**Background**

We supply finished consumer products to a large electronics manufacturer, which sells them under its own name and reopens our price every year. It wants a mini camera quadcopter for beginners: small enough to carry in a coat pocket, flown from a handset, with the picture live on a phone. We expect to build 50,000 a year.

**Goals**

- A 4K camera that looks ahead.
- Ratings, which the customer's safety file already covers: 7.4 V nominal, 22 W in hover, 7.2 minutes (0.12 h) of hover on a charge.
- Full thrust of at least twice the weight.
- Control from a 2.4 GHz handset at 40 m.
- The owner swaps the battery by hand, without tools, and charges it from any 5 V micro-USB lead.
- A repair shop can replace a motor without soldering inside the aircraft.

**Constraints**

- Size with rotors turning: at most 180 x 180 mm in plan and 60 mm high.
- Mass ready to fly: at most 110 g.
- Handling: a knock of 10 N, from any side, on a motor's housing or a landing foot; 20 N from a fingertip on the power switch or on any plug during assembly; 50 N from a hand that pushes the battery home.
- A 1 m fall onto a hard floor should leave no lasting damage.
- Use indoors and in calm, dry weather, up to 35 °C.
- Price: 45 dollars ex works in the first year, with room to fall in later talks. Bought parts should therefore be catalogue types wherever possible.

Processes and suppliers are open.

# The design

## What hover demands

I budget 90 g, a weight of 0.09 × 9.81 = 0.88 N. With a little in hand, each rotor must hold 0.23 N in hover. The charge needed is 22 W × 0.12 h = 2.6 Wh. Two 3.7 V, 420 mAh pouch cells in series hold 7.4 × 0.42 = 3.1 Wh, so hover uses 85% of them, at about 3 A.

The handling load is 10 N, or 11 times the weight. That, and not flight, sizes the arms and legs.

## Choices that set the layout

| Question | Chosen | Weighed | Why it loses |
|---|---|---|---|
| Propeller | 76 mm | 51 mm | Hover power goes as 1/diameter: 76/51 = 1.49 takes 22 W to over 30 W |
| Drive | brushless, direct | brushed, geared | adds a gear pair and a second shaft to each of four rotors |
| Camera | fixed in the nose | tilting mount | adds motors and mass; the price has no room for it |
| Arms | one piece with the lower shell | four screwed arms | each root joint would carry 10 N × 38 mm = 380 N mm |
| Battery | slides out at the tail | hatch in the belly | a 26.8 mm pack in a 32 mm body leaves 2.6 mm of floor each side |

The blades' square corners sweep 76.5 mm. With the rotor axes 87 mm apart, that leaves 10.5 mm between discs and a swept square of 87 + 76.5 = 163.5 mm. Diagonal rotors turn the same way and the two pairs turn against each other, so the torques cancel.

## Everything stacked over the battery

The flight board is 40 mm long and the pack 54 mm. End to end they would need a 94 mm body, so I stack them. From the floor up: belly at 18.4 mm, pack up to 33.8, tray at 34, flight board at 36.9, video board at 39.9, dome at about 48. The rotor screws are the highest point, at 50.5 mm.

The tray roofs the battery's tunnel and carries both boards. The flight board sits on four silicone grommets, which damp the rotor vibration that reaches its inertial sensor.

## Rotor drive

| | Needed | Available |
|---|---|---|
| Torque in hover, 13,800 rpm | 1.6 mN m | 2.5 mN m rated |
| Torque flat out, 21,500 rpm | 1.6 × (21,500/13,800)² = 3.9 mN m | 4.0 mN m peak |
| Thrust flat out | 2 × 0.88 / 4 = 0.44 N | 0.23 × 2.43 = 0.56 N |

The motor is a bought 1103 outrunner, 7,000 rpm/V. That gives 1.36 mN m/A, so 3.2 A less 0.3 A of losses makes the 4 mN m. Two 1.5 x 4 x 2 mm bearings carry the shaft, and a clip under the lower one takes the thrust. No reducer, brake or encoder is needed.

Two flats on the motor's spigot drive the propeller, so its M1.6 screw only clamps. The blades sit high on the hub because the rear tips pass over the dome.

## Arms that hide their leads

Each arm is a channel with a 1.2 mm floor and 1.5 mm sides, closed by the upper shell. Cross ribs stiffen it against twisting, and notches in some of them hold the motor's three leads. A keel takes the front arms' depth on into their pods. Skin and arm are tied by a screw near each pod, and two more screws hold the shoulders.

A separate dish carries each motor, so the motor and its plug go in from above as one unit. One screw from below holds the dish.

## Legs, catch and plug

The front leg is the longer: 10 N at its sole acts 27.2 mm below the seat. Across the leg's thin side the 6 x 3.8 mm tenon sees 272 / 14.2 = 19 MPa, against roughly 40 MPa at yield for moist nylon; the notch at the tenon's root comes on top.

A square hook on a tongue in the belly floor locks the pack. A thumb presses the tongue down, and a strap under it ends its travel. The 50 N push passes through the plug's flange to the edges of a notched bulkhead: 50 / (2 × 0.9 × 4.7), or about 6 MPa in bearing. The bulkhead's bending is still to be worked out.

## Materials and processes at 50,000 a year

This volume pays for injection tools, and the price needs their low piece cost.

| Pieces | Material | Process | What it asks of the shape |
|---|---|---|---|
| Lower shell | PC-ABS | injection moulding | draft; slides for the lens hole and the catch's gap |
| Upper shell, tray | PC-ABS | injection moulding | draft, bosses in line of draw |
| Panel, light guide, status and lamp lenses | PC | injection moulding | polished tools |
| Legs, shoulder rings | PA6 | injection moulding | two slides for each leg's bores |
| Motor mounts | PA6-GF30 | injection moulding | windows in line of draw |
| Propellers, two hands | PA6 | injection moulding | a tool for each hand |
| Bezel, hub caps, button | ABS | injection moulding | flat parting |
| Battery case, lid | PC-ABS V0 | injection moulding, welded | ridges that melt into the joint |
| Foot pads | silicone | moulding | flat parting |
| Camera pad | foam | die cutting | constant thickness |
| Heat spreader | aluminium 1050-H14 | stamping, anodised | 1 mm inside bends |
| Flight, light and charger boards | FR4 | etched, reflowed | 0.8 mm thick |

Motors, camera with video board, floor sensor, cells, connectors, LEDs, switch, grommets and screws are bought. The switch, USB socket and board connectors are catalogue types; motor, camera, video board, floor sensor, cells and battery plug still need a maker's type number.

## Current, signals and heat

The pack's peak is estimated at 11.6 A when nearly flat. The cells allow 35 × 0.42 = 14.7 A. Three leads a pole carry 3.9 A each into a plug rated at 4.5 A a contact. The charger sits in the pack, so a spare can charge on its own.

The control antenna runs down a groove in one rear leg, away from the boards. The camera's 24-way flat cable has a loop, so it can be latched from above.

The video board turns 1 W into heat. An aluminium spreader takes it to two fins that pass through the waist into the open air. Slots in chin, belly and tail let air past the other boards; dry use allows them.

## Assembly and repair

1. Legs, antenna, lamps, floor sensor, camera with its foam pad, bezel and battery plug go into the lower shell.
2. The four motor units drop in and are screwed from below.
3. The tray's open fork slides round the leads already in place. The flight board follows, then the plugs for power, motors, lamps, antenna and floor sensor.
4. The video board goes on top and is plugged in, then the spreader.
5. The upper shell arrives with panel, lights and switch, is plugged in, and closes.
6. Foot pads, propellers and the battery come last.

To change a motor, the shop takes off the propellers, opens the shells, pulls one plug, and removes a foot pad and the screw behind it. For a front motor the video board and spreader lift off first.

## Check against the brief

| Target | Verdict |
|---|---|
| 180 x 180 x 60 mm | met: 163.5 x 163.5 x 50.5 mm |
| Coat pocket | to be tried; 163 x 104 x 50.5 mm with the blades turned fore and aft |
| 110 g | met on estimate: 90 g budgeted; a tally of pieces gives 97 g, which leaves 110 − 97 = 13 g for the cures below |
| 7.4 V | met: two cells in series |
| 22 W, 7.2 minutes | missed at the tallied 97 g: about 22 × (97/90)^1.5 = 24.6 W, or 95% of the charge, against 85% at 90 g. Before release, motors and propellers with smaller losses, and what mass the mouldings can shed without losing stiffness, must bring hover back to 22 W with the cure for the fall aboard, proved by a hover test |
| Thrust twice the weight | to be tested; 4 × 0.56 / 0.88 = 2.5 by calculation, 2.4 at 97 g, only 2.1 at 110 g, so the new motors and propellers must give no less thrust |
| 4K, live on a phone | camera rated 4K; picture quality over the radio link to be tested |
| 40 m control | to be tested |
| Battery by hand, micro-USB | met: thumb catch; 5 V charger in the pack |
| Motor change without soldering | met: each motor has its own plug |
| 10 N knocks | to be tested; about 8 MPa estimated in a front arm, 19 MPa in a leg |
| 20 N fingertip, 50 N push | to be tested |
| 1 m fall | missed: square on one pod, the arm is expected to yield. Before release, pods must be cushioned and arms strengthened to take up 0.11 × 9.81 × 1 = 1.08 J, at the 110 g limit, without yielding, proved by drops; that adds mass, so the arms' first mode must then be checked again |
| Dry use to 35 °C | to be tested; about 40 K rise estimated at the video processor |
| 45 dollars | not costed; quotes must show it, and the room to fall; served by the fixed camera, bought motors and moulded airframe |

The cures for hover power, the 1 m fall and vibration are not yet in the model: it still has the present motors, propellers and unlightened mouldings, pods without cushions, and arms and seam not yet strengthened or stiffened.

Weak spots still open:

- **Vibration.** The front arms' first mode is estimated at 335 Hz. Full speed is 21,500 / 60 = 358 Hz, so the top 6% of the range meets it. If the shells slip at their seam, modes fall to 190 to 300 Hz, around the hover speed of 230 Hz. Propellers must be balanced, and before release the arms stiffened until their first mode lies above 358 Hz, with a seam that cannot slip.
- **Blade clearance.** A rear tip clears the dome by about 2 mm at rest, and by an estimated 1.2 mm in a flip. Tolerances must still be taken off that; if too little is left, the hub must grow, for which the height limit leaves 9.5 mm.
- **Cooling.** The fins hang about 8 mm outside the rotor discs, so their airflow is uncertain. On the ground the controller rests the video after two minutes. In 35 °C air the processor would reach about 75 °C; if its data sheet allows less, the fins must grow.
- **Picture.** The front discs reach 47 mm ahead of the lens and pass 18 mm above its axis, so blades show in the upper left and upper right of a 110 degree view, not only at its edges. The customer has yet to be asked about this; a refusal means a narrower lens or one further forward.

design.py (build123d, millimetres) builds the pieces and their assembly, and ends with product, the parts list, where each made piece names the folder of its shop programs. Its other words: bodies: what moves as one, the first standing still; joins: how the copies of a body hold; joints: a tree, each at 0 in the pose drawn; after: joints that move first; holds_by: the pair that keeps a setting, or hand, or load; stops: copies that meet at the end of a range; followers: pushed along until they touch; cables: drawn only; order: each copy with the way it comes from, and how far; show: about six seconds of the product at work; comes_out: pulls right out; limbs: a latch, tab or flap that bends as part of its piece; yearly: how many are made in a year; spec: the ratings, loads, sizes and flows of such a product; drives: what moves each axis; tools: tool points with their payload; balances: it walks, flies, swims or balances. Part 1 of 2:

FILE: design.py
"""Mini camera quadcopter: four direct-drive rotors on a two-piece moulded airframe. The nose points to -y."""
import math
from functools import cache

from build123d import *


# ---- Rotor layout
ROTOR_PITCH = 87  # between neighbouring axes
FRONT_SWEEP, REAR_SWEEP = 58, 40  # from each motor to the mouth of its arm
BLADE_ANGLES = (-46, 50, -39, 51)
HALF = ROTOR_PITCH / 2
PODS = [(-HALF, -HALF, FRONT_SWEEP), (HALF, -HALF, 180 - FRONT_SWEEP), (HALF, HALF, 180 + REAR_SWEEP), (-HALF, HALF, -REAR_SWEEP)]

# ---- Top skin. Outlines in plan are corners (x, y, radius) of the right half, from nose to tail.
WALL, DRAFT, PLAY = 1.2, 1, 0.2
LEAD = 0.3  # lead-in chamfer of bores and pins
SKIN_ROWS = [  # y, height of the dome's crest, height of the arm tops, the dome's half width
    (-66, 34, 40, 10), (-42, 39, 40.4, 11), (-33, 41.8, 40.7, 13), (-21, 44.6, 41.2, 16.5),
    (-10, 46.6, 41.3, 19), (0, 47.7, 39.9, 19.6), (10, 48.1, 37, 19.6), (20, 47.2, 35.4, 19),
    (28, 44.7, 34.9, 17.8), (35, 39.6, 34.7, 16.5), (42, 31, 34.7, 15), (66, 20, 34.5, 14)]
DOME_POWER, BLEND = 2.6, 1  # how full the dome is; how softly it runs into the arms
SKIN_REACH, SKIN_STEP = 62, 2
NOSE_Y, TAIL_Y, HULL_X = -33, 35, 16
NOSE_CORNER, TAIL_CORNER = (9.8, NOSE_Y, 3), (HULL_X, TAIL_Y, 2)
ARMPIT, REAR_ROOT = (HULL_X, -17.3, 4), (HULL_X, 32.2, 0.6)
FRONT_TIP = [(39.6, -40, 0.8), (43, -37.4, 0.8)]  # the front arms run low enough to clear the blades
WAIST = [(19.3, -1.2, 25), (19.3, 17.8, 14)]
REAR_TIP = [(41.4, 38.6, 0.8), (39.4, 41.6, 0.8)]
WING = [(7, -27, 0.8), (16.9, -18.2, 4), *FRONT_TIP, *WAIST, *REAR_TIP, (7, 28.4, 0.8)]
SEAM, SEAM_WIDTH, SEAM_DEPTH, TIP_SEAM_R = [(12.8, -19.5), (15.6, 6), (13.2, 31)], 0.4, 0.25, 11.3
CUFF, CUFF_PROUD, CUFF_Z = [(18.2, 2), (22.4, 14.5), (29.4, 21.8), (24, 27.5), (16, 16)], 2.15, 31.6  # the grey wraps the rear arm's root
PANEL = [(4.2, -2.6, 3.6), (7.4, 25, 12), (4.4, 31.4, 3)]
PANEL_THICK, PANEL_GAP, LEDGE, LEDGE_DEPTH = 1.35, 0.15, 0.9, 2.6
STATUS_Y, STATUS_L, STATUS_W = 7, 2.2, 1.1  # the white dash ahead of the button
GATE_LAND = (34.9, 39.5)  # a small flat on each rear tip takes a gate
SHOULDER_AT, SHOULDER_Z = (18.4, -14), 40.6
RING_D, RING_BORE, RING_H, RING_FLOOR = 5.4, 4, 2.2, 0.65

# ---- Lower shell
BELLY_Z, CHIN_Z, CHIN_Y = 18.4, 21.2, -22.5
FLOOR_Z = BELLY_Z + WALL
SHOULDER, SHOULDER_DROP, LAND = 0.9, 2.2, 0.55  # the chamfer beside the arm tops, and the rim under them
ARM_BELLY_Z, ARM_BELLY_TILT, ARM_ROUND = 26.8, -0.065, 2.2  # the arms' underside is one plane that falls to the rear
POD_D, POD_TOP, POD_WAIST, POD_BOTTOM = 17, 33.7, 31, 20.4
STUB_D, STUB_Z, STUB_OFFSET, STUB_SEAT = 5.4, 17, 1.2, 23
LAMP_AT, LAMP_D, LAMP_BORE, LAMP_Z, LED_Z = (24.3, 26.5), 6.2, 4.2, 19.8, 26.8
LENS_Z, NOSE_HOLE = 29, 10.3
PILOT, CLEAR, HEAD_ROOM, BOSS_D = 1.12, 1.6, 3.1, 3.1  # for the 1.4 mm thread-forming screws
ARM_SCREWS, NEST_D, NEST_DEPTH = [(35.1, -32.7), (33.4, 34.3)], 5, 4.6  # the skin's bosses nest in tubes that fence off the leads
# In a pod's frame. The keel under a front arm: where its underside starts and ends (x, z), and its two sides
KEEL, KEEL_SIDES = [(7, 24.4), (18, 28.9)], (-3.3, 2.9)
# Ribs across the arms, against twisting: pod, the end at the leads' wall, the other end, top, floor and length of the leads' notch
ARM_RIBS = [(1, (7.8, -1.9), (11.7, 0.6), 31.4, 31.4, 0), (1, (16.8, -2), (14.9, -0.25), 35.2, 35.2, 0),
            (1, (16.8, -2), (20, 4.9), 38, 35.2, 1.5), (1, (23.5, -1.9), (20, 4.9), 38, 35.2, 1.5), (1, (23.5, -1.9), (27.7, 7.1), 38, 35.2, 1.5),
            (2, (18.3, -5.2), (15, -1.1), 32.5, 30.2, 3), (2, (18.3, -5.2), (21, 3.3), 32.5, 30.2, 1.7)]
RIB, KEY_X, POD_VENTS = 1, -6.5, (110, 180, 250)  # a rib in each pod clocks the motor mount; slots below let air to the motor
MARK_D, MARK_H, ARM_MARK, BLADE_MARK = 1.6, 0.3, 21, 8  # a dot under both clockwise propellers and under their arms
TRAY_SCREWS, TRAY_PIN, PIN_D = [(7.6, -22.5), (15.8, 17.6)], (14.7, 2), 1.1
BULKHEAD_Y, CRADLE_X, SENSOR_Y, SENSOR_Z = (-20.9, -19.3), 5.2, -24, 21.2
CAMERA_LEDGE_X, SENSOR_LEAD_Y = 4.65, -25.6
LATCH_W, LATCH_Y, HOOK_Y, LATCH_END, HOOK_H, LATCH_SLOT = 13, 18, 35.45, 39, 1.1, 1.1
STRAP_Y, STRAP_GAP = (29, 34), 1.6  # the strap under the catch ends its travel
VENT_W, BILGE_VENT_X, BILGE_VENTS = 1.2, 13.4, (-2.8, 5.4, 10.4)  # air comes up beside the battery
CHIN_VENT_Y, WAIST_VENT_X, WAIST_VENTS = -30, 17.2, (-6.6, 9.6)  # air for the boards
TAIL_VENT_W, TAIL_VENTS = 1.8, (-9, -6, -3, 0, 3, 6, 9)  # where it leaves

# ---- Legs: x, y of the screw, the way it splays, the height of its seat
FRONT_LEG, REAR_LEG = (24, -19, -48, 27.2), (18.4, 28.5, 90, 24.4)
LEG_THICK, LEG_TOP, LEG_SPLAY, LEG_KNEE = 3.8, (-9.5, 2.3), 2.6, 8
TENON, TENON_H, TENON_PLAY, LEG_GRIP, LEG_PILOT = (-4, 2), 3.5, 0.08, 1.4, 1.6  # it sits in a socket in the arm, under a 2 mm screw
LEG_FOOT_D, LEG_FOOT_H = 5.6, 4.8
GROOVE, GROOVE_W, GROOVE_Y = [(-8, 0), (-6.8, 5.6), (-1.9, 18.2)], 1, 0.8  # for the antenna, in a rear leg's brace: x and depth under the seat
PAD_D, PAD_H, PAD_STEM, PAD_BORE, PAD_DEPTH = 5, 1, 3.5, 3.1, 4.2  # the stem is squeezed by a tenth all along

# ---- Motor: a bought 1103 outrunner; heights from its mounting face
MOTOR_Z, MOTOR_PCD, MOTOR_SEAT = 32.6, 6.6, 10
BASE_D, BASE_H, TUBE_D = 11.2, 1.4, 4.8
STATOR_D, STATOR_H, STATOR_Z, TEETH, POLES = 11, 3, 2.9, 9, 12
CAN_D, CAN_BORE, CAN_Z, CAN_TOP = 13.5, 12.7, 2, 7.2
SHAFT_D, BEARING_D, BEARING_W, BEARING_Z = 1.5, 4, 2, (0.9, 4.2)
SPIGOT_D, SPIGOT_FLATS, SPIGOT_H, SPIGOT_FLOOR = 3, 2.4, 4.2, 0.4
MOUNT_FLOOR, MOUNT_RIM = 1.1, 35
WINDOW_X, WINDOW_W = 3.7, 5  # the motor's plug drops straight through this window in its mount

# ---- Propeller
PROP_D, HUB_D, HUB_H, PROP_Z = 76, 8, 5.6, MOTOR_Z + MOTOR_SEAT
BLADE_ROWS = [  # radius, chord, blade angle, crown, height of the chord over the hub's seat
    (0, 9, 0, 2.5, 2.8), (4, 9.8, 9, 2.1, 3), (9, 12.2, 13.5, 1.3, 3.45), (14, 13.3, 13.5, 0.9, 3.65),
    (20, 12.9, 12.5, 0.8, 3.8), (26, 11.7, 11, 0.75, 3.95), (32, 10.2, 9.5, 0.7, 4.1), (PROP_D / 2, 8.5, 8, 0.65, 4.3)]
BLADE_EDGE, HUB_PLAY = 0.55, 0.03  # the hub slips on; flats and screw hold it
CAP_D, CAP_H, CAP_FLOOR = 6.9, 1.8, 1
GATE_R, RELIEF_W, RELIEF_DEPTH = 2.4, 1.1, 0.6  # a groove under the cap clears the stub of the propeller's gate

# ---- Battery
PACK_X, PACK_Y, PACK_Z, PACK_WALL = 13.4, (-18.4, 35.6), (FLOOR_Z + 0.05, 33.8), 1
CELL, CELL_Y, CELL_WALL = (24, 40, 5.5), 7, 0.95
PLUG_W, PLUG_Z, BLADE_PITCH, SOCKET_DEPTH, NOTCH_W = 9, 30.2, 4, 4, 7.2
FUNNEL, HEEL_W, RIDGE = 0.6, 11, (0.6, 0.5)  # the socket's lead-in; the heel that the catch hooks; width and height of the weld's ridge
EAR_X, EAR_LENGTH = (6, 11.8), 3.2
USB_W, USB_H, USB_L, USB_AT, USB_PLAY = 8, 3, 5, 9, 0.35
CHARGE_LAMP_X, CHARGE_LAMP_W, BACKING_X = -6.8, 1.4, 4.2  # the lamp's window; two ribs back the board behind the USB socket
CHARGER_Y, CHARGER_OUTLINE = 29.8, [(11.4, 0, 1), (11.4, 12, 1)]
CHARGER_PADS = [(-6.2, 10.6), (6.2, 10.6), (9.2, 10.6), (-9.2, 10.6)]  # plus, the pack's minus, middle, the cells' minus

# ---- Boards and camera
TRAY_Z, TRAY_THICK, TRAY_END, FORK_X = 34, WALL, 32.6, 3.9
BAY_LEAD = 0.6  # chamfer on the battery's lid, on the tray's end and on the tail wall
BOARD_Z, BOARD_THICK, BOARD_HOLE, BOARD_PITCH, BOARD_MIDDLE = 36.9, 0.8, 4, 25.5, 1.25
BOARD_OUTLINE = [(16, -15.2, 2.5), (16, -8.6, 1.2), (14, -7.2, 1.2), (14, 9.7, 1.2), (16, 11.1, 1.2), (16, 16.4, 1.5), (11.6, 19.6, 1.5), (10.8, 25, 1)]
BOARD_HOLES = [(i * BOARD_PITCH / 2, BOARD_MIDDLE + j * BOARD_PITCH / 2) for j in (-1, 1) for i in (-1, 1)]
BOARD_TOP, POST_D, POST_TOP, GROMMET_D = BOARD_Z + BOARD_THICK, 3.1, 38.3, 4.9
GROMMET_SQUEEZE = 0.35
# Sockets: x, y, and the turn that points their leads from -y to where they go
MOTOR_SOCKETS = [(-11, -4.9, -90), (11, -4.9, 90), (7.2, 22, 180), (-7.2, 22, 180)]
SIGNAL_SOCKETS = [(0, 22, 180), (10.6, 2.2, -90), (-10.2, 2.9, 0)]  # light board, video board, floor sensor
LAMP_SOCKETS = [(11, 8.6, 90), (-11, 8.6, -90)]
SOCKET_PITCH, SOCKET_H, PLUG_GRIP = 1.2, 1.5, 0.03
POWER_SOCKET, POWER_SIZE, POWER_POLES, POWER_PITCH = (0, -11.9, 0), (12.4, 6, 1.8), 6, 1.7
BAROMETER_AT, ANTENNA_SOCKET = (8, 16.7), (-7.4, 16.2, -120)
LIGHT_Z, BUTTON_Y, STAKE_AT, STAKE_D, STAKE_HEAD = 42, 11.5, (9.3, 11.5), 1.4, (2.4, 0.7)
LIGHT_OUTLINE = [(4.4, 6, 1), (5.4, 8.6, 1), (11.4, 9.1, 1.5), (11.4, 13.9, 1.5), (6.4, 15, 1), (6, 24.6, 1)]
LIGHT_TOP, LIGHT_PADS_Y = LIGHT_Z + BOARD_THICK, 22.8
GUIDE_Z, GUIDE_BAR, GUIDE_DOT, GUIDE_W = 43.7, (4, 17.6), (2, 22.4), 1.5  # the lit bar's half length and y; a lit dot's x and y
SWITCH_H, PLUNGER_H, BUTTON_D, BUTTON_TRAVEL, BUTTON_LIFT, BUTTON_PROUD = 1.4, 0.5, 2.8, 0.25, 0.35, 0.6
VIDEO_Z, VIDEO_Y, VIDEO_W, VIDEO_SCREW, VIDEO_HOLE, SOC_Y, SOC_H = 39.9, (-25, -3), 19, (6.9, -18.5), 2.6, -10.5, 1
SPREADER_Z, SPREADER_X, SPREADER_Y, SPREADER_THICK, SPREADER_CORNER = VIDEO_Z + BOARD_THICK + SOC_H, 12, (-16, 5.4), 0.5, 1.5
FIN_Y, FIN_KNEE, FIN_X, FIN_TIP_Z, FIN_SLOPE, BEND_R, SPREADER_PILOT = -2.6, 13.1, WAIST_VENT_X - SPREADER_THICK / 2, 23, 45, 1, 2
FIN_FALL = (FIN_X - FIN_KNEE) * math.tan(math.radians(FIN_SLOPE))
CAMERA_W, CAMERA_Y, HOLDER_L, BARREL_D = 10, (-34.6, -24.2), 3.6, 8
SENSOR_H, CAMERA_PAD, CAMERA_PAD_CORNER = 2.2, (9, 5, 4), 0.5  # foam on the floor sensor's back, squeezed by a third against the bulkhead, holds the camera on its stops
FORK_PLAY = 0.15  # between the camera and the tray's fork over it
BEZEL_D, BEZEL_H = 12.6, 2.5


# ================================================================ Shapes that the pieces share
def along(rows, column, s):
    """A column's value at s, on a smooth curve through the rows."""
    def rate(i):
        a, b = rows[max(i - 1, 0)], rows[min(i + 1, len(rows) - 1)]
        return (b[column] - a[column]) / (b[0] - a[0])
    k = max([0] + [i for i in range(len(rows) - 1) if rows[i][0] <= s])
    h = rows[k + 1][0] - rows[k][0]
    t = (s - rows[k][0]) / h
    return (1 - t) ** 2 * ((1 + 2 * t) * rows[k][column] + t * h * rate(k)) + t * t * ((3 - 2 * t) * rows[k + 1][column] + (t - 1) * h * rate(k + 1))


def skin_z(x, y):
    """Height of the top skin: the dome, blended into the arm tops."""
    crest, deck, width = (along(SKIN_ROWS, column, y) for column in (1, 2, 3))
    rise = crest - deck - math.hypot(crest - deck, 2) * (abs(x) / width) ** DOME_POWER
    return deck + BLEND * math.log1p(math.exp(rise / BLEND))


def lining_z(x, y):
    """Height of the skin's inner face, on which the two shells meet."""
    steep = math.hypot(skin_z(x + 1, y) - skin_z(x - 1, y), skin_z(x, y + 1) - skin_z(x, y - 1)) / 2
    return skin_z(x, y) - WALL * math.hypot(1, steep)


def arm_belly_z(y):
    return ARM_BELLY_Z + ARM_BELLY_TILT * y


@cache
def under(height, drop=0):
    """All that lies below the skin or the lining, lowered by drop."""
    if drop:
        return under(height).translate((0, 0, -drop))
    steps = range(-SKIN_REACH, SKIN_REACH + 1, SKIN_STEP)
    sheet = Face.make_surface_from_array_of_points([[(x, y, height(x, y)) for x in steps] for y in steps], tol=0.01, min_deg=3, max_deg=3)
    return Solid.extrude(sheet, (0, 0, -70))


def both_sides(half):
    return half + [(-x, y, *rest) for x, y, *rest in half[::-1]]


def pair(*solids):
    return [*solids, *(s.mirror(Plane.YZ) for s in solids)]


def grown(corners, by):
    """An anticlockwise outline, moved outward."""
    out = []
    for before, (x, y, r), after in zip(corners[-1:] + corners, corners, corners[1:] + corners):
        a, b = Vector(x - before[0], y - before[1]).normalized(), Vector(after[0] - x, after[1] - y).normalized()
        step = (a + b) * (by / (1 + a.dot(b)))
        out.append((x + step.Y, y - step.X, max(r + math.copysign(1, a.cross(b).Z) * by, 0.3)))
    return out


def ring(corners, height):
    """A closed outline with rounded corners, at a height or draped on a function of x and y."""
    arcs = []
    for before, (x, y, r), after in zip(corners[-1:] + corners, corners, corners[1:] + corners):
        corner = Vector(x, y, 0 if callable(height) else height)
        a, b = Vector(before[0] - x, before[1] - y).normalized(), Vector(after[0] - x, after[1] - y).normalized()
        half = math.acos(a.dot(b)) / 2
        arcs.append((corner + a * (r / math.tan(half)), corner + (a + b).normalized() * (r / math.sin(half) - r), corner + b * (r / math.tan(half))))
    edges = [e for arc, following in zip(arcs, arcs[1:] + arcs) for e in (Edge.make_three_point_arc(*arc), Edge.make_line(arc[2], following[0]))]
    if callable(height):
        edges = [Edge.make_spline([((p := e @ (k / 6)).X, p.Y, height(p.X, p.Y)) for k in range(7)], parameters=list(range(7))) for e in edges]
    return Wire(edges)


def prism(corners, z0=25, z1=55):
    return Solid.extrude(Face(ring(corners, z0)), (0, 0, z1 - z0))


def wedge(points, way):
    """A flat polygon, drawn out along a vector."""
    return Solid.extrude(Face(Wire.make_polygon(points)), way)


def post(x, y, z0, z1, d, taper=DRAFT):
    """A round boss or core pin, d across at z0, that narrows toward z1."""
    base, length = Plane((x, y, z0), x_dir=(1, 0, 0), z_dir=(0, 0, z1 - z0)), abs(z1 - z0)
    if not taper:
        return Solid.make_cylinder(d / 2, length, base)
    return Solid.make_cone(d / 2, d / 2 - length * math.tan(math.radians(taper)), length, base)


def slab(x0, x1, y0, y1, z0, z1, taper=DRAFT):
    """A rib or pocket, to size at z0, that narrows toward z1."""
    lean = abs(z1 - z0) * math.tan(math.radians(taper))
    (x0, x1), (y0, y1) = sorted((x0, x1)), sorted((y0, y1))
    ends = [Wire.make_polygon([(x0 + g, y0 + g, z), (x1 - g, y0 + g, z), (x1 - g, y1 - g, z), (x0 + g, y1 - g, z)]) for g, z in ((0, z0), (lean, z1))]
    return Solid.make_loft(ends, ruled=True) if taper else Solid.extrude(Face(ends[0]), (0, 0, z1 - z0))


def turned(*points):
    """A profile of (radius, z), revolved about z."""
    return Solid.revolve(Face(Wire.make_polygon([(r, 0, z) for r, z in points])), 360, Axis.Z)


def pin(x, y, z0, z1, d, taper=DRAFT):
    """A post with a lead-in on its tip at z1."""
    r, lead = d / 2 - abs(z1 - z0) * math.tan(math.radians(taper)), math.copysign(LEAD, z1 - z0)
    return turned((0, z0), (d / 2, z0), (r, z1 - lead), (r - LEAD, z1), (0, z1)).translate((x, y, 0))


def bore(x, y, z0, z1, d, taper=0, out=0):
    """A hole with a lead-in at its mouth at z0; its core pin goes on outside by out."""
    r, way = d / 2 - abs(z1 - z0) * math.tan(math.radians(taper)), math.copysign(1, z1 - z0)
    outside = [(0, z0 - way * out), (d / 2 + LEAD, z0 - way * out)] if out else [(0, z0)]
    return turned(*outside, (d / 2 + LEAD, z0), (d / 2, z0 + way * LEAD), (r, z1), (0, z1)).translate((x, y, 0))


def at_pod(k, z=0):
    """A pod's frame: z on the rotor's axis, x toward the arm."""
    return Location((*PODS[k][:2], z), (0, 0, PODS[k][2]))


def at_rotor(k, z):
    return Location((*PODS[k][:2], z), (0, 0, BLADE_ANGLES[k]))


def at_legs(leg):
    """The right and the left leg's frame on the floor: z on its screw, x the way it splays."""
    x, y, splay, _ = leg
    return [Location((x, y, 0), (0, 0, splay)), Location((-x, y, 0), (0, 0, 180 - splay))]


def on_board(x, y, turn=0):
    return Location((x, y, BOARD_TOP), (0, 0, turn))


def looking_ahead(y):
    """A frame on the camera's axis, with z to the front."""
    return Location((0, y, LENS_Z), (90, 0, 0))


UPSIDE_DOWN = Rot(180, 0, 0)
MOTOR_HOLES = [(MOTOR_PCD / 2 * math.cos(a), MOTOR_PCD / 2 * math.sin(a)) for a in map(math.radians, (60, 180, 300))]
FACE_Y = NOSE_Y + 0.1  # the nose's face at the bezel's upper edge


def arm_seat_z(x, y):
    """Where an arm screw's head bears; the two shells' bosses meet one wall higher."""
    return round(lining_z(x, y) - NEST_DEPTH - WALL, 1)


# ================================================================ Lower shell
def hull(wall=0):
    """Nose, battery bay and tail; with a wall, the room inside them."""
    plan = both_sides([NOSE_CORNER, (*ARMPIT[:2], 8), TAIL_CORNER])
    keel = both_sides([(NOSE_CORNER[0] + 1.4, CHIN_Y, 4), (HULL_X, CHIN_Y + 7, 8), (*TAIL_CORNER[:2], 4)])
    side = lambda z: (z - skin_z(0, NOSE_Y)) * math.tan(math.radians(DRAFT)) - wall
    levels = [(keel, -2.8 - wall * 0.4, BELLY_Z + wall), (plan, -1.1 - wall * 0.7, CHIN_Z - 0.6 + wall),
              (plan, side(CHIN_Z + 1), CHIN_Z + 1 + wall * 0.4), (plan, side(52), 52 + wall)]
    return Solid.make_loft([ring(grown(corners, by), z) for corners, by, z in levels], ruled=True)


def wing(wall=0):
    """The two right arms and the waist between them; with a wall, their channel."""
    widest, radius = -LAND if wall else SHOULDER, ARM_ROUND - wall
    rounding = [(widest - 0.15 - radius * (1 - math.sin(a)), wall + radius * (1 - math.cos(a))) for a in map(math.radians, (10, 50, 90))]
    rings = [ring(grown(WING, by), lambda x, y: arm_belly_z(y) + up) for by, up in rounding]
    if wall:
        return Solid.make_loft([*rings, ring(grown(WING, widest + 0.2), 54)], ruled=True)
    rings.append(ring(grown(WING, widest), lambda x, y: lining_z(x, y) - SHOULDER_DROP))
    rings.append(ring(grown(WING, -SHOULDER / 5), lambda x, y: lining_z(x, y) + SHOULDER_DROP / 5))
    return Solid.make_loft([*rings, ring(grown(WING, -SHOULDER / 5), 53)], ruled=True)


def pod(wall=0):
    """A motor pod's bowl; with a wall, the room inside it."""
    r, bottom = POD_D / 2 - wall, POD_BOTTOM + wall
    top, belt = (r + 0.05 * bool(wall), POD_TOP + wall), (r - 0.1, bottom + r - 1.5)
    with BuildPart() as bowl:
        with BuildSketch(Plane.XZ):
            with BuildLine():
                Polyline(belt, (r, POD_WAIST), top, (0, top[1]), (0, bottom), (1, bottom))
                TangentArc((1, bottom), belt, tangent=(1, 0.04))
            make_face()
        revolve(axis=Axis.Z)
    return bowl.part


def motor_wells():
    """The room over each pod; its foot is rounded where it cuts into a front arm."""
    well = post(0, 0, POD_TOP, 56, POD_D + 0.9, -1)
    well = well.fillet(0.4, [well.edges().sort_by(Axis.Z)[0]])
    return [at_pod(k) * well for k in range(4)]


def keel(wall=0):
    """Carries a front arm's full depth on into the bowl of its pod; with a wall, the room inside it."""
    (x0, z0), (x1, z1) = KEEL
    rise, lift = (z1 - z0) / (x1 - x0), wall * 1.1
    sides = slab(3, x1 - wall, KEEL_SIDES[0] + wall * 1.2, KEEL_SIDES[1] - wall * 1.2, POD_TOP + 0.3 if wall else POD_WAIST + 0.5, POD_BOTTOM, 1 if wall else 2)
    above = wedge([(x, -9, z) for x, z in ((0, z0 - x0 * rise + lift), (x1 + 1, z1 + rise + lift), (x1 + 1, 40), (0, 40))], (0, 18, 0))
    sides = at_pod(1) * sides if wall else (at_pod(1) * sides).fuse(post(*ARM_SCREWS[0], POD_WAIST + 0.5, POD_BOTTOM, NEST_D + 0.2))  # it swells round the arm's screw
    return sides & (at_pod(1) * above)


def arm_rib(k, start, end, top, notch_z, notch):
    """A rib across an arm. The motor's leads are pressed into its notch, against the wall."""
    run = Vector(*end) - Vector(*start)
    rib = slab(-0.8, run.length, -RIB / 2, RIB / 2, top, POD_BOTTOM, -0.5)
    rib = rib.cut(slab(-2, notch, -2, 2, notch_z, top + 1, -3)) if notch else rib
    return at_pod(k) * Location((*start, 0), (0, 0, math.degrees(math.atan2(run.Y, run.X)))) * rib


def nest(x, y):
    """The tube round an arm screw; the skin's boss goes into its top."""
    joint = arm_seat_z(x, y) + WALL
    top = joint + NEST_DEPTH - 1
    return post(x, y, top, POD_BOTTOM, NEST_D, -0.5).cut(bore(x, y, top, joint, BOSS_D + 0.15, 0.8))


def round_tenon(by, z0, z1, taper):
    """A leg's tenon in plan, grown all round."""
    return slab(TENON[0] - by, TENON[1] + by, -LEG_THICK / 2 - by, LEG_THICK / 2 + by, z0, z1, taper)


def catch():
    """The end of the tongue that holds the battery in: a square hook behind the case's heel, a ramp of 30 degrees, and a tab for the thumb."""
    crest = HOOK_Y + 0.4
    side = [(TAIL_Y - 5, BELLY_Z), (LATCH_END, BELLY_Z), (LATCH_END, FLOOR_Z), (crest + HOOK_H / math.tan(math.radians(30)), FLOOR_Z),
            (crest, FLOOR_Z + HOOK_H), (HOOK_Y, FLOOR_Z + HOOK_H), (HOOK_Y, FLOOR_Z), (TAIL_Y - 5, FLOOR_Z)]
    return wedge([(-LATCH_W / 2, y, z) for y, z in side], (LATCH_W, 0, 0))


def strap_gap():
    """The room between the catch and its strap; a slide forms it from the tail."""
    x, from_tail = LATCH_W / 2 + LATCH_SLOT + 0.1, Plane((0, 0, BELLY_Z), x_dir=(1, 0, 0), z_dir=(0, 1, 0))
    return from_tail * slab(-x, x, -0.05, STRAP_GAP - 0.05, STRAP_Y[0] - 0.5, 70, -0.6)


@cache
def underbody():
    """The lower shell's outer shape."""
    with BuildPart() as body:
        add(hull())
        add(pair(wing()))
        add(under(lining_z), mode=Mode.INTERSECT)
        add([at_pod(k) * pod() for k in range(4)])
        add(pair(keel()))
        stub = post(STUB_OFFSET, 0, STUB_Z, 24, STUB_D, -16)
        add([at_pod(k) * stub.fillet(0.4, [stub.edges().sort_by(Axis.Z)[0]]) for k in range(4)])
        add(pair(post(*LAMP_AT, LAMP_Z, arm_belly_z(LAMP_AT[1]) + 2, LAMP_D, -1.5)))  # lamp housings
        for leg in (FRONT_LEG, REAR_LEG):  # level seats for the legs, with a collar round each socket
            seat = slab(*LEG_TOP, -LEG_THICK / 2, LEG_THICK / 2, leg[3], leg[3] + 1.8, -5).fuse(round_tenon(WALL, leg[3], leg[3] + 1.8, -1))
            add([place * seat for place in at_legs(leg)])
        add(catch())
        x = LATCH_W / 2 + LATCH_SLOT + 1.4
        add(slab(-x, x, *STRAP_Y, FLOOR_Z, BELLY_Z - STRAP_GAP - 1.3))
        for k in (1, 3):  # the clockwise rotors' marks
            x, y, _ = (at_pod(k) * Pos(ARM_MARK, 1.5)).position
            add(post(x, y, arm_belly_z(y) + 0.5, arm_belly_z(y) - MARK_H, MARK_D + 0.3, 10))
    return body.part


@cache
def lower_room():
    """The hollow of the lower shell, with the ribs and bosses that stand in it."""
    bay = [(PACK_X - 1.2, FLOOR_Z), (PACK_X + 0.15, FLOOR_Z + 1.6), (PACK_X + 0.5, 50)]
    camera_z, camera_front = LENS_Z - CAMERA_W / 2, CAMERA_Y[1] - HOLDER_L
    with BuildPart() as room:
        add(hull(WALL))
        add(pair(wing(WALL)))
        add([at_pod(k) * pod(WALL) for k in range(4)] + motor_wells())
        add(pair(keel(WALL)))
        add(wedge([(x, TAIL_Y - 6, z) for x, z in both_sides(bay)], (0, 14, 0)))  # the battery's way in
        in_pod = [post(STUB_OFFSET, 0, STUB_SEAT + WALL, POD_BOTTOM, PAD_BORE + 2.2, -2), slab(-POD_D / 2, KEY_X, -RIB / 2, RIB / 2, POD_TOP - PLAY, POD_BOTTOM, -0.5)]
        in_arms = pair(*[nest(x, y) for x, y in ARM_SCREWS])
        in_arms += [place * round_tenon(WALL, leg[3] + TENON_H + LEG_GRIP, leg[3], -0.6) for leg in (FRONT_LEG, REAR_LEG) for place in at_legs(leg)]
        bosses = pair(*[post(x, y, TRAY_Z, z, BOSS_D, -0.8) for (x, y), z in zip(TRAY_SCREWS, (BELLY_Z, ARM_BELLY_Z - 2))])
        bosses += pair(post(*SHOULDER_AT, SHOULDER_Z - 1, ARM_BELLY_Z, 4, -0.8), post(*LAMP_AT, LED_Z, LED_Z - 2, LAMP_D + 0.4, -2))
        ribs = [(y, TRAY_Z, 0.55) for _, y in BOARD_HOLES[::2]] + [(TRAY_PIN[1], TRAY_Z, 0.7), (25, TRAY_Z, 0.55), (-7.5, 26, 0.55)]  # guide the battery; the tall ones carry the tray
        guides = pair(*[slab(PACK_X + 0.25, HULL_X - 0.4, y - half, y + half, z, FLOOR_Z, -0.6) for y, z, half in ribs])
        cradle = slab(CRADLE_X, CRADLE_X + 1.25, NOSE_Y, BULKHEAD_Y[0] + 0.5, LENS_Z + 3, BELLY_Z, -0.7).fuse(  # the camera slides forward on its ledge, up to its stop
            slab(CAMERA_LEDGE_X + 0.05, CRADLE_X + 0.5, camera_front - 0.5, BULKHEAD_Y[0] + 0.5, camera_z, BELLY_Z, -0.5),
            slab(CAMERA_LEDGE_X - 0.15, CRADLE_X + 0.5, camera_front - 1.2, camera_front - 0.07, LENS_Z + 3, BELLY_Z, -0.5))
        sensor_way = slab(-CRADLE_X - 3, 0, SENSOR_LEAD_Y - 1.15, SENSOR_LEAD_Y + 1.15, SENSOR_Z + 1.1, TRAY_Z, -0.6)  # its leads pass under the camera
        bulkhead = slab(-CRADLE_X - 0.9, CRADLE_X + 0.9, BULKHEAD_Y[0] + PLAY, BULKHEAD_Y[1] - PLAY, TRAY_Z, BELLY_Z, -0.8)
        in_nose = [cradle, cradle.mirror(Plane.YZ).cut(sensor_way), bulkhead.cut(slab(-NOTCH_W / 2, NOTCH_W / 2, -25, -10, PLUG_Z - 2.5, 40, -1)),
                   slab(-CRADLE_X - 0.5, CRADLE_X + 0.5, -28.2, -27.1, camera_z, BELLY_Z, -1), post(0, SENSOR_Y, SENSOR_Z, BELLY_Z, 5.2, -2)]
        add([catch(), *in_arms, *[at_pod(k) * solid for k in range(4) for solid in in_pod]], mode=Mode.SUBTRACT)
        add(pair(*[arm_rib(*rib) for rib in ARM_RIBS]), mode=Mode.SUBTRACT)
        add(bosses + guides, mode=Mode.SUBTRACT)
        add(in_nose + pair(pin(*TRAY_PIN, TRAY_Z, TRAY_Z + TRAY_THICK + LEAD, PIN_D)), mode=Mode.SUBTRACT)
    return room.part


def lower_holes_from_above():
    vent = lambda x, y, width, length, z0, z1: slab(x - width / 2, x + width / 2, y - length / 2, y + length / 2, z0, z1, -2)
    holes = [at_pod(k) * post(STUB_OFFSET, 0, STUB_SEAT, STUB_SEAT + 2, CLEAR, 0) for k in range(4)]
    holes += [at_pod(k) * Rot(0, 0, turn) * vent(4.7, 0, VENT_W - 0.1, 2.8, POD_BOTTOM, POD_BOTTOM + 5) for k in range(4) for turn in POD_VENTS]
    holes += pair(*[post(x, y, arm_seat_z(x, y), arm_seat_z(x, y) + 2, CLEAR, 0) for x, y in ARM_SCREWS])
    holes += pair(*[bore(x, y, TRAY_Z, TRAY_Z - 6, PILOT, out=1) for x, y in TRAY_SCREWS])
    holes += pair(bore(*SHOULDER_AT, SHOULDER_Z - 1, SHOULDER_Z - 9.5, 1.68, 0.55, out=0.5), bore(*LAMP_AT, LED_Z, LED_Z - WALL, 3 + PLAY, out=1))
    for leg in (FRONT_LEG, REAR_LEG):
        holes += [place * post(0, 0, leg[3] + TENON_H, leg[3] + TENON_H + 2, 2 + PLAY, 0) for place in at_legs(leg)]
    holes.append(at_legs(REAR_LEG)[1] * post(GROOVE[0][0], GROOVE_Y, REAR_LEG[3], REAR_LEG[3] + 3.5, 1.2, -3))  # for the antenna
    holes += pair(*[vent(BILGE_VENT_X, y, VENT_W, 3.8, BELLY_Z - 0.2, FLOOR_Z + 3) for y in BILGE_VENTS])
    holes += pair(*[vent(WAIST_VENT_X, y, VENT_W, 4.2, arm_belly_z(y) - 0.4, arm_belly_z(y) + 2.4) for y in WAIST_VENTS])
    holes += pair(vent(WAIST_VENT_X, (FIN_Y + SPREADER_Y[1]) / 2, 1.4, SPREADER_Y[1] - FIN_Y + PLAY, ARM_BELLY_Z - 0.8, ARM_BELLY_Z + 2.6))  # these guide the spreader's fins, and take a knock on their tips
    holes.append(vent(0, CHIN_VENT_Y, 8, VENT_W, CHIN_Z - 1.4, CHIN_Z + 1.4))
    return holes + pair(slab(LATCH_W / 2, LATCH_W / 2 + LATCH_SLOT, LATCH_Y, TAIL_Y, BELLY_Z, FLOOR_Z + 0.5, 0))  # slots beside the catch


def lower_holes_from_below():
    holes = [at_pod(k) * bore(STUB_OFFSET, 0, STUB_Z, STUB_SEAT, PAD_BORE + 0.1, 0.55, out=1) for k in range(4)]
    holes += pair(*[post(x, y, arm_seat_z(x, y), arm_belly_z(y) - 3, HEAD_ROOM, -0.6) for x, y in ARM_SCREWS])
    for leg in (FRONT_LEG, REAR_LEG):  # the tenons' sockets
        socket = round_tenon(TENON_PLAY, leg[3], leg[3] + TENON_H, 0.55).fuse(round_tenon(TENON_PLAY + LEAD, leg[3], leg[3] + 2 * LEAD, 45))
        holes += [place * socket for place in at_legs(leg)]
    return holes + pair(bore(*LAMP_AT, LAMP_Z, LED_Z - WALL, LAMP_BORE, 0.5, out=1)) + [post(0, SENSOR_Y, SENSOR_Z, BELLY_Z - 1, 3.2, -3)]


def nose_hole():
    r = NOSE_HOLE / 2
    return looking_ahead(NOSE_Y + 1.6) * turned((0, 0), (r, 0), (r, 1), (r + 0.6, 1.6), (r + 0.6, 60), (0, 60))


def make_lower_shell():
    with BuildPart() as shell:
        add(underbody())
        add(lower_room(), mode=Mode.SUBTRACT)
        add(lower_holes_from_above(), mode=Mode.SUBTRACT)
        add(lower_holes_from_below(), mode=Mode.SUBTRACT)
        add([nose_hole(), strap_gap()], mode=Mode.SUBTRACT)
    return shell.part


# ================================================================ Upper shell and panel
def cuff_band():
    return prism(grown(WING, CUFF_PROUD)) & wedge([(x, y, 20) for x, y in CUFF], (0, 0, 40))


@cache
def topside():
    """All that lies under the grey skin."""
    with BuildPart() as top:
        add(prism(both_sides([NOSE_CORNER, ARMPIT, *FRONT_TIP, *WAIST, *REAR_TIP, REAR_ROOT, TAIL_CORNER])))
        add(pair(cuff_band()))
        add([post(x, y, 20, 60, POD_D + 0.6, 0) for x, y, _ in PODS], mode=Mode.SUBTRACT)
        split(bisect_by=Plane.XZ.offset(-GATE_LAND[1]), keep=Keep.TOP)
        add(under(skin_z), mode=Mode.INTERSECT)
    return top.part


def bay_lead_in(y):
    """Chamfers an edge of the battery bay's roof that faces the tail."""
    return wedge([(-20, y - BAY_LEAD - 1, TRAY_Z - 1), (-20, y + 1, TRAY_Z - 1), (-20, y + 1, TRAY_Z + BAY_LEAD + 1)], (40, 0, 0))


@cache
def upper_fittings(staked=True):
    """What hangs from the skin: bosses, lips, the cuffs' skirts, the panel's ledge and the light board's stakes."""
    skirt = cuff_band().cut(prism(grown(WING, SHOULDER + PLAY), 20, 60)) & wedge([(0, 10.4, 38), (0, 14.5, CUFF_Z), (0, 30, CUFF_Z), (0, 30, 38)], (40, 0, 0))
    head_d, head_h = STAKE_HEAD
    stake = [post(*STAKE_AT, LIGHT_TOP, 50, 2.8, -1), post(*STAKE_AT, LIGHT_Z - (0 if staked else head_h * (head_d / STAKE_D) ** 2), LIGHT_TOP, STAKE_D, 0)]
    stake += [post(*STAKE_AT, LIGHT_Z - head_h, LIGHT_Z, head_d, 0)] if staked else []
    with BuildPart() as fittings:
        add(prism(grown(both_sides(PANEL), 1.3)).cut(under(skin_z, LEDGE_DEPTH)))
        add(pair(skirt, post(*SHOULDER_AT, SHOULDER_Z - 1, 50, RING_D + 2, -2), *stake))
        add(pair(*[post(x, y, arm_seat_z(x, y) + WALL, 50, BOSS_D - 0.05, -0.8) for x, y in ARM_SCREWS]))
        add([at_pod(k) * slab(9.3, 10.25, -1.5, 1.5, MOUNT_RIM + 0.1, 45, -1) for k in (0, 1)])  # close the front arms' mouths
        add(slab(-6, 6, NOSE_Y + WALL + 0.25, NOSE_Y + WALL + 1.2, 39.4, 45, -1))
        grille = [slab(x - TAIL_VENT_W / 2, x + TAIL_VENT_W / 2, TAIL_Y - 3, TAIL_Y + 1, lining_z(abs(x) + 1, TAIL_Y) - 0.1, TRAY_Z - 1, -1) for x in TAIL_VENTS]
        add(slab(-PACK_X + 0.2, PACK_X - 0.2, TAIL_Y - 1.4, TAIL_Y - 0.3, TRAY_Z, 45, -1).cut(*grille, bay_lead_in(TAIL_Y - 0.3)))  # the tail over the battery
        add(under(skin_z, 0.6), mode=Mode.INTERSECT)
    return fittings.part


@cache
def upper_recesses():
    """What is sunk into the skin from outside: seams, the panel's seat, the shoulder rings' pockets."""
    edge = lambda side: Edge.make_three_point_arc(*[(x + side * SEAM_WIDTH / 2, y, 30) for x, y in SEAM])
    ends = [Edge.make_line(edge(-1) @ t, edge(1) @ t) for t in (0, 1)]
    seams = pair(Solid.extrude(Face(Wire([edge(-1), ends[1], edge(1), ends[0]])), (0, 0, 22)))
    seams += [at_pod(k) * slab(TIP_SEAM_R, TIP_SEAM_R + SEAM_WIDTH, -5, 5, 30, 52, 0) for k in (0, 1)]
    seat = prism(grown(both_sides(PANEL), PANEL_GAP)).cut(under(skin_z, PANEL_THICK))
    pockets = pair(post(*SHOULDER_AT, SHOULDER_Z, 50, RING_D + PLAY, -1), post(*SHOULDER_AT, SHOULDER_Z - 1, SHOULDER_Z + 1, 2.2, 0))
    return [*(s.cut(under(skin_z, SEAM_DEPTH)) for s in seams), seat, *pockets]


def panel_window():
    return prism(grown(both_sides(PANEL), -LEDGE))


def upper_pilots():
    return pair(*[bore(x, y, arm_seat_z(x, y) + WALL, lining_z(x, y) - 0.2, PILOT + 0.06, 0.7) for x, y in ARM_SCREWS])


def make_upper_shell(staked=True):
    with BuildPart() as shell:
        add(topside())
        add(under(lining_z), mode=Mode.SUBTRACT)
        add(upper_fittings(staked))
        add(upper_recesses(), mode=Mode.SUBTRACT)
        add([panel_window(), *upper_pilots()], mode=Mode.SUBTRACT)
    return shell.part


def light_pipes(play=0):
    (x, y), w = GUIDE_BAR, GUIDE_W / 2 + play
    return [prism(both_sides([(x + play, y - w, w - 0.1), (x + play, y + w, w - 0.1)]), GUIDE_Z, 52), *pair(post(*GUIDE_DOT, GUIDE_Z, 52, 2 * w + 0.2, 0))]


def status_dash(by, z0, z1):
    x, w = STATUS_L / 2 + by, STATUS_W / 2 + by
    return prism(both_sides([(x, STATUS_Y - w, w - 0.1), (x, STATUS_Y + w, w - 0.1)]), z0, z1)


def panel_holes():
    return [post(0, BUTTON_Y, 44, 52, BUTTON_D + 0.4, 0), *light_pipes(PLAY / 2), status_dash(PLAY / 2, 44, 52)]


STATUS_Z = round(skin_z(STATUS_L, STATUS_Y) - PANEL_THICK - 0.03, 2)  # its flange lies under the panel


def make_status_lens():
    with BuildPart() as lens:
        add(status_dash(0, STATUS_Z, round(skin_z(0, STATUS_Y), 1)))
        add(status_dash(0.7, STATUS_Z - 1, STATUS_Z))
    return lens.part


def make_light_guide():
    """Leads the blue LEDs' light up through the panel."""
    with BuildPart() as guide:
        add(light_pipes())
        add(under(skin_z), mode=Mode.INTERSECT)
        add(prism(both_sides([(GUIDE_BAR[0] + 0.6, GUIDE_BAR[1] - 1.3, 1), (GUIDE_BAR[0] + 0.6, GUIDE_DOT[1] + 1.3, 1)]), GUIDE_Z, GUIDE_Z + 1))
    return guide.part


def make_panel():
    with BuildPart() as panel:
        add(prism(both_sides(PANEL)))
        add(under(skin_z), mode=Mode.INTERSECT)
        add(under(skin_z, PANEL_THICK), mode=Mode.SUBTRACT)
        add(panel_holes(), mode=Mode.SUBTRACT)
    return panel.part


BUTTON_Z = LIGHT_TOP + SWITCH_H + PLUNGER_H
BUTTON_COLLAR = (4.4, round(skin_z(0, BUTTON_Y + 2.2) - PANEL_THICK - BUTTON_Z - BUTTON_LIFT - 0.02, 2))  # diameter and height: the panel keeps it in


def make_button():
    r, collar, top = BUTTON_COLLAR[0] / 2, BUTTON_COLLAR[1], round(skin_z(0, BUTTON_Y) + BUTTON_PROUD - BUTTON_Z, 1)
    with BuildPart() as button:
        add(turned((0, 0), (0.8, 0), (0.85, collar - 0.9), (r - 0.05, collar - 0.9), (r, collar), (BUTTON_D / 2, collar), (BUTTON_D / 2 - 0.04, top), (0, top)))
        fillet(button.edges().sort_by(Axis.Z)[-1], 0.3)
    return button.part


def make_shoulder_ring():
    with BuildPart() as cup:
        add(turned((1.1, 0), (RING_D / 2 - 0.04, 0), (RING_D / 2, RING_H), (RING_BORE / 2, RING_H), (RING_BORE / 2 - 0.04, RING_FLOOR), (1.1, RING_FLOOR)))
    return cup.part


def make_bezel():
    """The stepped ring round the lens, with a sleeve through the nose."""
    r, inside = BEZEL_D / 2, BARREL_D / 2 + 0.1
    with BuildPart() as bezel:
        add(turned((inside + 0.05, LEAD - 1.3), (inside + 0.05 + LEAD, -1.3), (NOSE_HOLE / 2 - 0.14, -1.3), (NOSE_HOLE / 2 - 0.1, 0), (r, 0), (r - 0.05, 1.1), (r - 0.5, 1.4), (r - 0.55, BEZEL_H - 0.4),
                   (r - 0.95, BEZEL_H), (inside + 0.8, BEZEL_H), (inside + 0.5, BEZEL_H - 0.5), (inside, BEZEL_H - 0.7)))
    return bezel.part


def make_lamp_lens():
    with BuildPart() as lens:
        add(turned((0, -1.1), (LAMP_D / 2 - 0.15, -1.1), (LAMP_D / 2 - 0.1, 0), (LAMP_BORE / 2 - 0.1, 0), (LAMP_BORE / 2 - 0.14, 1), (LAMP_BORE / 2 - 0.3, 1.2), (0, 1.2)))
        fillet(lens.edges().sort_by(Axis.Z)[0], 0.7)
    return lens.part


# ================================================================ Legs
def leg_bores(height):
    """The screw's pilot in the top, and the pad's socket in the sole."""
    return [bore(0, 0, height + TENON_H, height - 3.8, LEG_PILOT + 0.05, 0.55, out=30), bore(LEG_SPLAY, 0, PAD_H, PAD_H + PAD_DEPTH + 0.3, PAD_BORE, out=30)]


def leg_body(height):
    inner, outer = LEG_TOP
    with BuildPart() as leg:
        with BuildSketch(Plane.XZ) as side:  # an upright and a brace, with a window between them
            Polygon((inner - 0.4, height + 1), (inner + 1.4, height - 6), (-3.2, LEG_KNEE - 2), (LEG_SPLAY - 2, PAD_H + 1.5), (LEG_SPLAY + 2.3, PAD_H + 1.5),
                    (LEG_SPLAY + 2.6, LEG_KNEE), (outer + 0.8, height - 6), (outer, height + 1), align=None)
            fillet(side.vertices().filter_by(lambda v: PAD_H + 2 < v.Y < height), 6)
            with BuildSketch(mode=Mode.SUBTRACT) as window:
                Polygon((inner + 3.2, height - 2.4), (-0.2, LEG_KNEE - 3), (outer - 4.2, height - 2.4), align=None)
                fillet(window.vertices(), 0.6)
        extrude(amount=LEG_THICK / 2, both=True, taper=9)
        split(bisect_by=Plane.XY.offset(height), keep=Keep.BOTTOM)
        top = PAD_H + LEG_FOOT_H
        add(turned((0, PAD_H), (PAD_D / 2, PAD_H), (LEG_FOOT_D / 2, PAD_H + 1), (LEG_FOOT_D / 2, top), (1.5, top + 1.8), (0, top + 1.8)).translate((LEG_SPLAY, 0, 0)))
        with BuildSketch(Plane.XZ):
            with Locations((TENON[0], height - 1)):
                Rectangle(TENON[1] - TENON[0], TENON_H + 1, align=Align.MIN)
        extrude(amount=LEG_THICK / 2, both=True)
        chamfer(leg.faces().sort_by(Axis.Z)[-1].edges(), LEAD)
    return leg.part


def leg(height):
    with BuildPart() as piece:
        add(leg_body(height))
        add(leg_bores(height), mode=Mode.SUBTRACT)
    return piece.part


def make_front_leg():
    return leg(FRONT_LEG[3])


def make_rear_leg():
    """With a groove down its brace; the left one takes the control antenna."""
    height, floor = REAR_LEG[3], GROOVE_Y - GROOVE_W / 2
    way = [(GROOVE[0][0] - 0.2, -1), *GROOVE[1:]]
    sides = [(x + side * GROOVE_W * 0.53, floor, height - depth) for side in (-1, 1) for x, depth in way[::side]]
    with BuildPart() as piece:
        add(leg(height))
        add(wedge(sides, (0, LEG_THICK, 0)), mode=Mode.SUBTRACT)
    return piece.part


def make_foot_pad():
    with BuildPart() as pad:
        add(turned((0, -PAD_H), (PAD_D / 2 - 0.05, -PAD_H), (PAD_D / 2, 0), (PAD_BORE / 2, 0), (PAD_STEM / 2, 0.6),
                   (PAD_STEM / 2, PAD_DEPTH - 0.6), (PAD_BORE / 2 - LEAD, PAD_DEPTH), (0, PAD_DEPTH)))
        fillet(pad.edges().sort_by(Axis.Z)[0], 0.7)
    return pad.part


# ================================================================ Drive
def mount_windows():
    """Below the rim: the window for the leads, two for air under the motor's inlets, and the keyway."""
    ledge = POD_TOP - MOTOR_Z
    air = slab(WINDOW_X + 0.3, BASE_D / 2, -1.5, 1.5, ledge, -3, -3)
    return [slab(WINDOW_X, POD_D / 2 + 1, -WINDOW_W / 2, WINDOW_W / 2, ledge, -3, -3), air.rotate(Axis.Z, 120), air.rotate(Axis.Z, 240),
            slab(-POD_D / 2 - 1, KEY_X + 0.7, -RIB / 2 - 0.08, RIB / 2 + 0.08, ledge, -3, -9)]


def make_motor_mount():
    """A dish for the motor; its rim is the bright ring on the pod. z = 0 is the motor's seat."""
    spigot, ledge, rim, gap = POD_D / 2 - WALL - 0.05, POD_TOP - MOTOR_Z, MOUNT_RIM - MOTOR_Z, CAN_D / 2 + 0.3
    foot = STUB_SEAT + WALL - MOTOR_Z
    with BuildPart() as mount:
        add(turned((0, -MOUNT_FLOOR), (spigot - 0.45, -MOUNT_FLOOR), (spigot - 0.04, -MOUNT_FLOOR + 0.5), (spigot, ledge), (POD_D / 2, ledge), (POD_D / 2 - 0.03, rim - 0.6),
                   (POD_D / 2 - 0.6, rim), (gap + 0.04, rim), (gap, ledge + 0.55), (BASE_D / 2 + 0.5, ledge + 0.5), (BASE_D / 2 + 0.4, 0), (0, 0)))
        add(post(STUB_OFFSET, 0, foot, -0.5, BOSS_D - 0.2, -0.8))
        add([*mount_windows(), bore(STUB_OFFSET, 0, foot, -MOUNT_FLOOR, PILOT)], mode=Mode.SUBTRACT)
        add(slab(WINDOW_X, POD_D / 2, -WINDOW_W / 2, WINDOW_W / 2, ledge, rim, -3) & post(0, 0, ledge, rim, 2 * gap - 0.1, -1), mode=Mode.SUBTRACT)  # only the rim bridges the leads
        with Locations(*MOTOR_HOLES):
            Hole(CLEAR / 2)
    return mount.part

def make_motor_base():
    with BuildPart() as base:
        with BuildSketch():
            Circle(BASE_D / 2)
            with PolarLocations(BASE_D / 2 + 0.4, 3):
                Circle(2.4, mode=Mode.SUBTRACT)  # the leads' way out, and two air inlets
        extrude(amount=BASE_H)
        add(post(0, 0, 0, BEARING_Z[1] + BEARING_W, TUBE_D, 0))
        Hole(BEARING_D / 2 - 0.3)
        add([post(0, 0, 0, BEARING_Z[0] + BEARING_W, BEARING_D, 0), post(0, 0, BEARING_Z[1], CAN_TOP, BEARING_D, 0)], mode=Mode.SUBTRACT)
        add([post(x, y, 0, BASE_H, 1.4, 0) for x, y in MOTOR_HOLES], mode=Mode.SUBTRACT)
    return base.part


def make_motor_stator():
    with BuildPart() as stator:
        with BuildSketch(Plane.XY.offset(STATOR_Z)):
            Circle(STATOR_D / 2)
            Circle(STATOR_D / 2 - 0.5, mode=Mode.SUBTRACT)
            with PolarLocations(STATOR_D / 2, TEETH, 180 / TEETH):
                Rectangle(2, 0.8, mode=Mode.SUBTRACT)  # slot openings
            with PolarLocations(3.9, TEETH):
                Rectangle(2.6, 0.9)
            Circle(TUBE_D / 2 + 0.55)
            Circle(TUBE_D / 2, mode=Mode.SUBTRACT)
        extrude(amount=STATOR_H)
    return stator.part


def make_motor_winding():
    with BuildPart() as winding:
        for k in range(TEETH):
            with BuildSketch(Plane.YZ.rotated((0, 0, k * 360 / TEETH)).offset(3.1)):
                with Locations((0, STATOR_Z + STATOR_H / 2)):
                    RectangleRounded(2.1, STATOR_H + 1.3, 0.8)
                    Rectangle(0.9, STATOR_H, mode=Mode.SUBTRACT)
        extrude(amount=1.7)
        add(turned((3.4, STATOR_Z - 0.8), (4.1, STATOR_Z - 0.8), (4.1, STATOR_Z - 0.4), (3.4, STATOR_Z - 0.4)))  # the wires from coil to coil
    return winding.part


def make_bearing_outer():
    r = BEARING_D / 2
    with BuildPart() as race:  # with its balls and shields
        add(turned((1.1, 0.1), (r - 0.3, 0.1), (r - 0.3, 0), (r, 0), (r, BEARING_W), (r - 0.3, BEARING_W), (r - 0.3, BEARING_W - 0.1), (1.1, BEARING_W - 0.1)))
    return race.part


def make_bearing_inner():
    with BuildPart() as race:
        add(post(0, 0, 0, BEARING_W, 2.14, 0))
        Hole(SHAFT_D / 2)
    return race.part


def make_motor_can():
    with BuildPart() as can:
        add(turned((CAN_BORE / 2, CAN_Z), (CAN_D / 2, CAN_Z), (CAN_D / 2, CAN_TOP - 0.6), (CAN_D / 2 - 0.6, CAN_TOP), (5.7, CAN_TOP), (5.7, CAN_TOP - 0.4),
                   (CAN_BORE / 2, CAN_TOP - 0.8)))
    return can.part


def make_motor_magnets():
    with BuildPart() as magnets:
        with BuildSketch(Plane.XY.offset(STATOR_Z - 0.2)):
            Circle(CAN_BORE / 2)
            Circle(STATOR_D / 2 + 0.15, mode=Mode.SUBTRACT)
            with PolarLocations(STATOR_D / 2, POLES):
                Rectangle(1.3, 0.5, mode=Mode.SUBTRACT)  # between the poles
        extrude(amount=STATOR_H + 0.4)
    return magnets.part


def spigot_section(play=0):
    with BuildSketch() as section:
        Circle(SPIGOT_D / 2 + play)
        Rectangle(2 * SPIGOT_D, SPIGOT_FLATS + 2 * play, mode=Mode.INTERSECT)
    return section.sketch


def make_motor_top():
    hub = BEARING_Z[1] + BEARING_W
    with BuildPart() as top:
        add(turned((SHAFT_D / 2, hub), (1.05, hub), (1.6, hub + 1), (1.6, MOTOR_SEAT - 1), (3.7, MOTOR_SEAT - 1), (5.1, CAN_TOP + 0.6), (5.1, CAN_TOP - 0.4), (5.7, CAN_TOP - 0.4),
                   (5.7, CAN_TOP + 0.9), (5.2, CAN_TOP + 1.8), (HUB_D / 2 + 0.2, MOTOR_SEAT), (0, MOTOR_SEAT), (0, MOTOR_SEAT - 0.6), (SHAFT_D / 2, MOTOR_SEAT - 0.6)))
        with Locations((0, 0, MOTOR_SEAT)), PolarLocations(4.55, 6):
            Cylinder(0.5, 5, mode=Mode.SUBTRACT)  # cooling holes
        extrude(Pos(0, 0, MOTOR_SEAT) * spigot_section(), SPIGOT_H)
        chamfer(top.edges().group_by(Axis.Z)[-1], 0.2)
        add(post(0, 0, MOTOR_SEAT + SPIGOT_FLOOR, MOTOR_SEAT + SPIGOT_H, 1.6, 0), mode=Mode.SUBTRACT)
    return top.part


def make_motor_shaft():
    r, z = SHAFT_D / 2, BEARING_Z[0]
    with BuildPart() as shaft:
        add(turned((0, 0.25), (r, 0.25), (r, z - 0.3), (r - 0.2, z - 0.3), (r - 0.2, z), (r, z), (r, MOTOR_SEAT - 0.6), (0, MOTOR_SEAT - 0.6)))
    return shaft.part


def make_motor_clip():
    with BuildPart() as clip:
        with BuildSketch(Plane.XY.offset(BEARING_Z[0] - 0.3)):
            Circle(1.3)
            Circle(SHAFT_D / 2 - 0.2, mode=Mode.SUBTRACT)
            Rectangle(2, 0.8, align=(Align.MIN, Align.CENTER), mode=Mode.SUBTRACT)
        extrude(amount=0.3)
    return clip.part


def blade_stations():
    """From tip to tip: x, chord, the rise of the chord toward +y, crown, height. The leading edge is the high one."""
    tip = BLADE_ROWS[-1][0]
    for x in (tip * k / 14 for k in range(-14, 15)):
        chord, angle, crown, height = (along(BLADE_ROWS, column, abs(x)) for column in (1, 2, 3, 4))
        yield x, chord, math.copysign(math.tan(math.radians(angle)), x), crown, height


def propeller_body(marked=False):
    sections = []
    for x, chord, rise, crown, height in blade_stations():
        point = lambda u, up: Vector(x, u * chord / 2, height + u * chord / 2 * rise + up)
        lip = BLADE_EDGE / 2
        sections.append(Wire([Edge.make_three_point_arc(point(-1, lip), point(0, lip + crown), point(1, lip)), Edge.make_line(point(1, lip), point(1, -lip)),
                              Edge.make_line(point(1, -lip), point(-1, -lip)), Edge.make_line(point(-1, -lip), point(-1, lip))]))
    r = HUB_D / 2
    with BuildPart() as body:
        add(turned((0, 0), (r, 0), (r + 0.1, BLADE_ROWS[0][4]), (CAP_D / 2, HUB_H), (0, HUB_H)))
        add(Solid.make_loft(sections))
        if marked:
            z = along(BLADE_ROWS, 4, BLADE_MARK)
            add(pair(post(BLADE_MARK, 0, z + 0.3, z - BLADE_EDGE / 2 - MARK_H, MARK_D + 0.3, 10)))
    return body.part


def propeller_bore():
    """It steps down over the spigot, so that a propeller goes on one way up only."""
    with BuildPart() as hole:
        extrude(spigot_section(HUB_PLAY / 2), SPIGOT_H + 0.15)
        add(post(0, 0, 0, 2 * LEAD + 0.1, SPIGOT_D + 2 * LEAD, 45))
        add(post(0, 0, 0, HUB_H, 1.8, 0))
    return hole.part


def make_propeller_ccw():
    with BuildPart() as propeller:
        add(propeller_body())
        add(propeller_bore(), mode=Mode.SUBTRACT)
    return propeller.part


def make_propeller_cw():
    with BuildPart() as propeller:
        add(mirror(propeller_body(marked=True), Plane.XZ, mode=Mode.PRIVATE))
        add(propeller_bore(), mode=Mode.SUBTRACT)
    return propeller.part


def make_hub_cap():
    with BuildPart() as cap:
        add(turned((0.9, 0), (CAP_D / 2, 0), (CAP_D / 2 - 0.04, CAP_H), (1.75, CAP_H), (1.7, CAP_FLOOR), (0.9, CAP_FLOOR)))
        fillet(cap.edges().group_by(Axis.Z)[-1].sort_by(SortBy.LENGTH)[-1], 0.9)
        inner, outer = GATE_R - RELIEF_W / 2, GATE_R + RELIEF_W / 2
        add(turned((inner, 0), (outer, 0), (outer - 0.05, RELIEF_DEPTH), (inner + 0.05, RELIEF_DEPTH)), mode=Mode.SUBTRACT)
        fillet(cap.edges().filter_by_position(Axis.Z, RELIEF_DEPTH - 0.01, RELIEF_DEPTH + 0.01).filter_by(GeomType.CIRCLE), 0.3)
    return cap.part


# ================================================================ Battery
LID_Z = PACK_Z[1] - PACK_WALL
RIM_Z = round(LID_Z - 0.6 * math.prod(RIDGE) / PACK_WALL, 2)  # as moulded; the ridge's melt makes up the rest
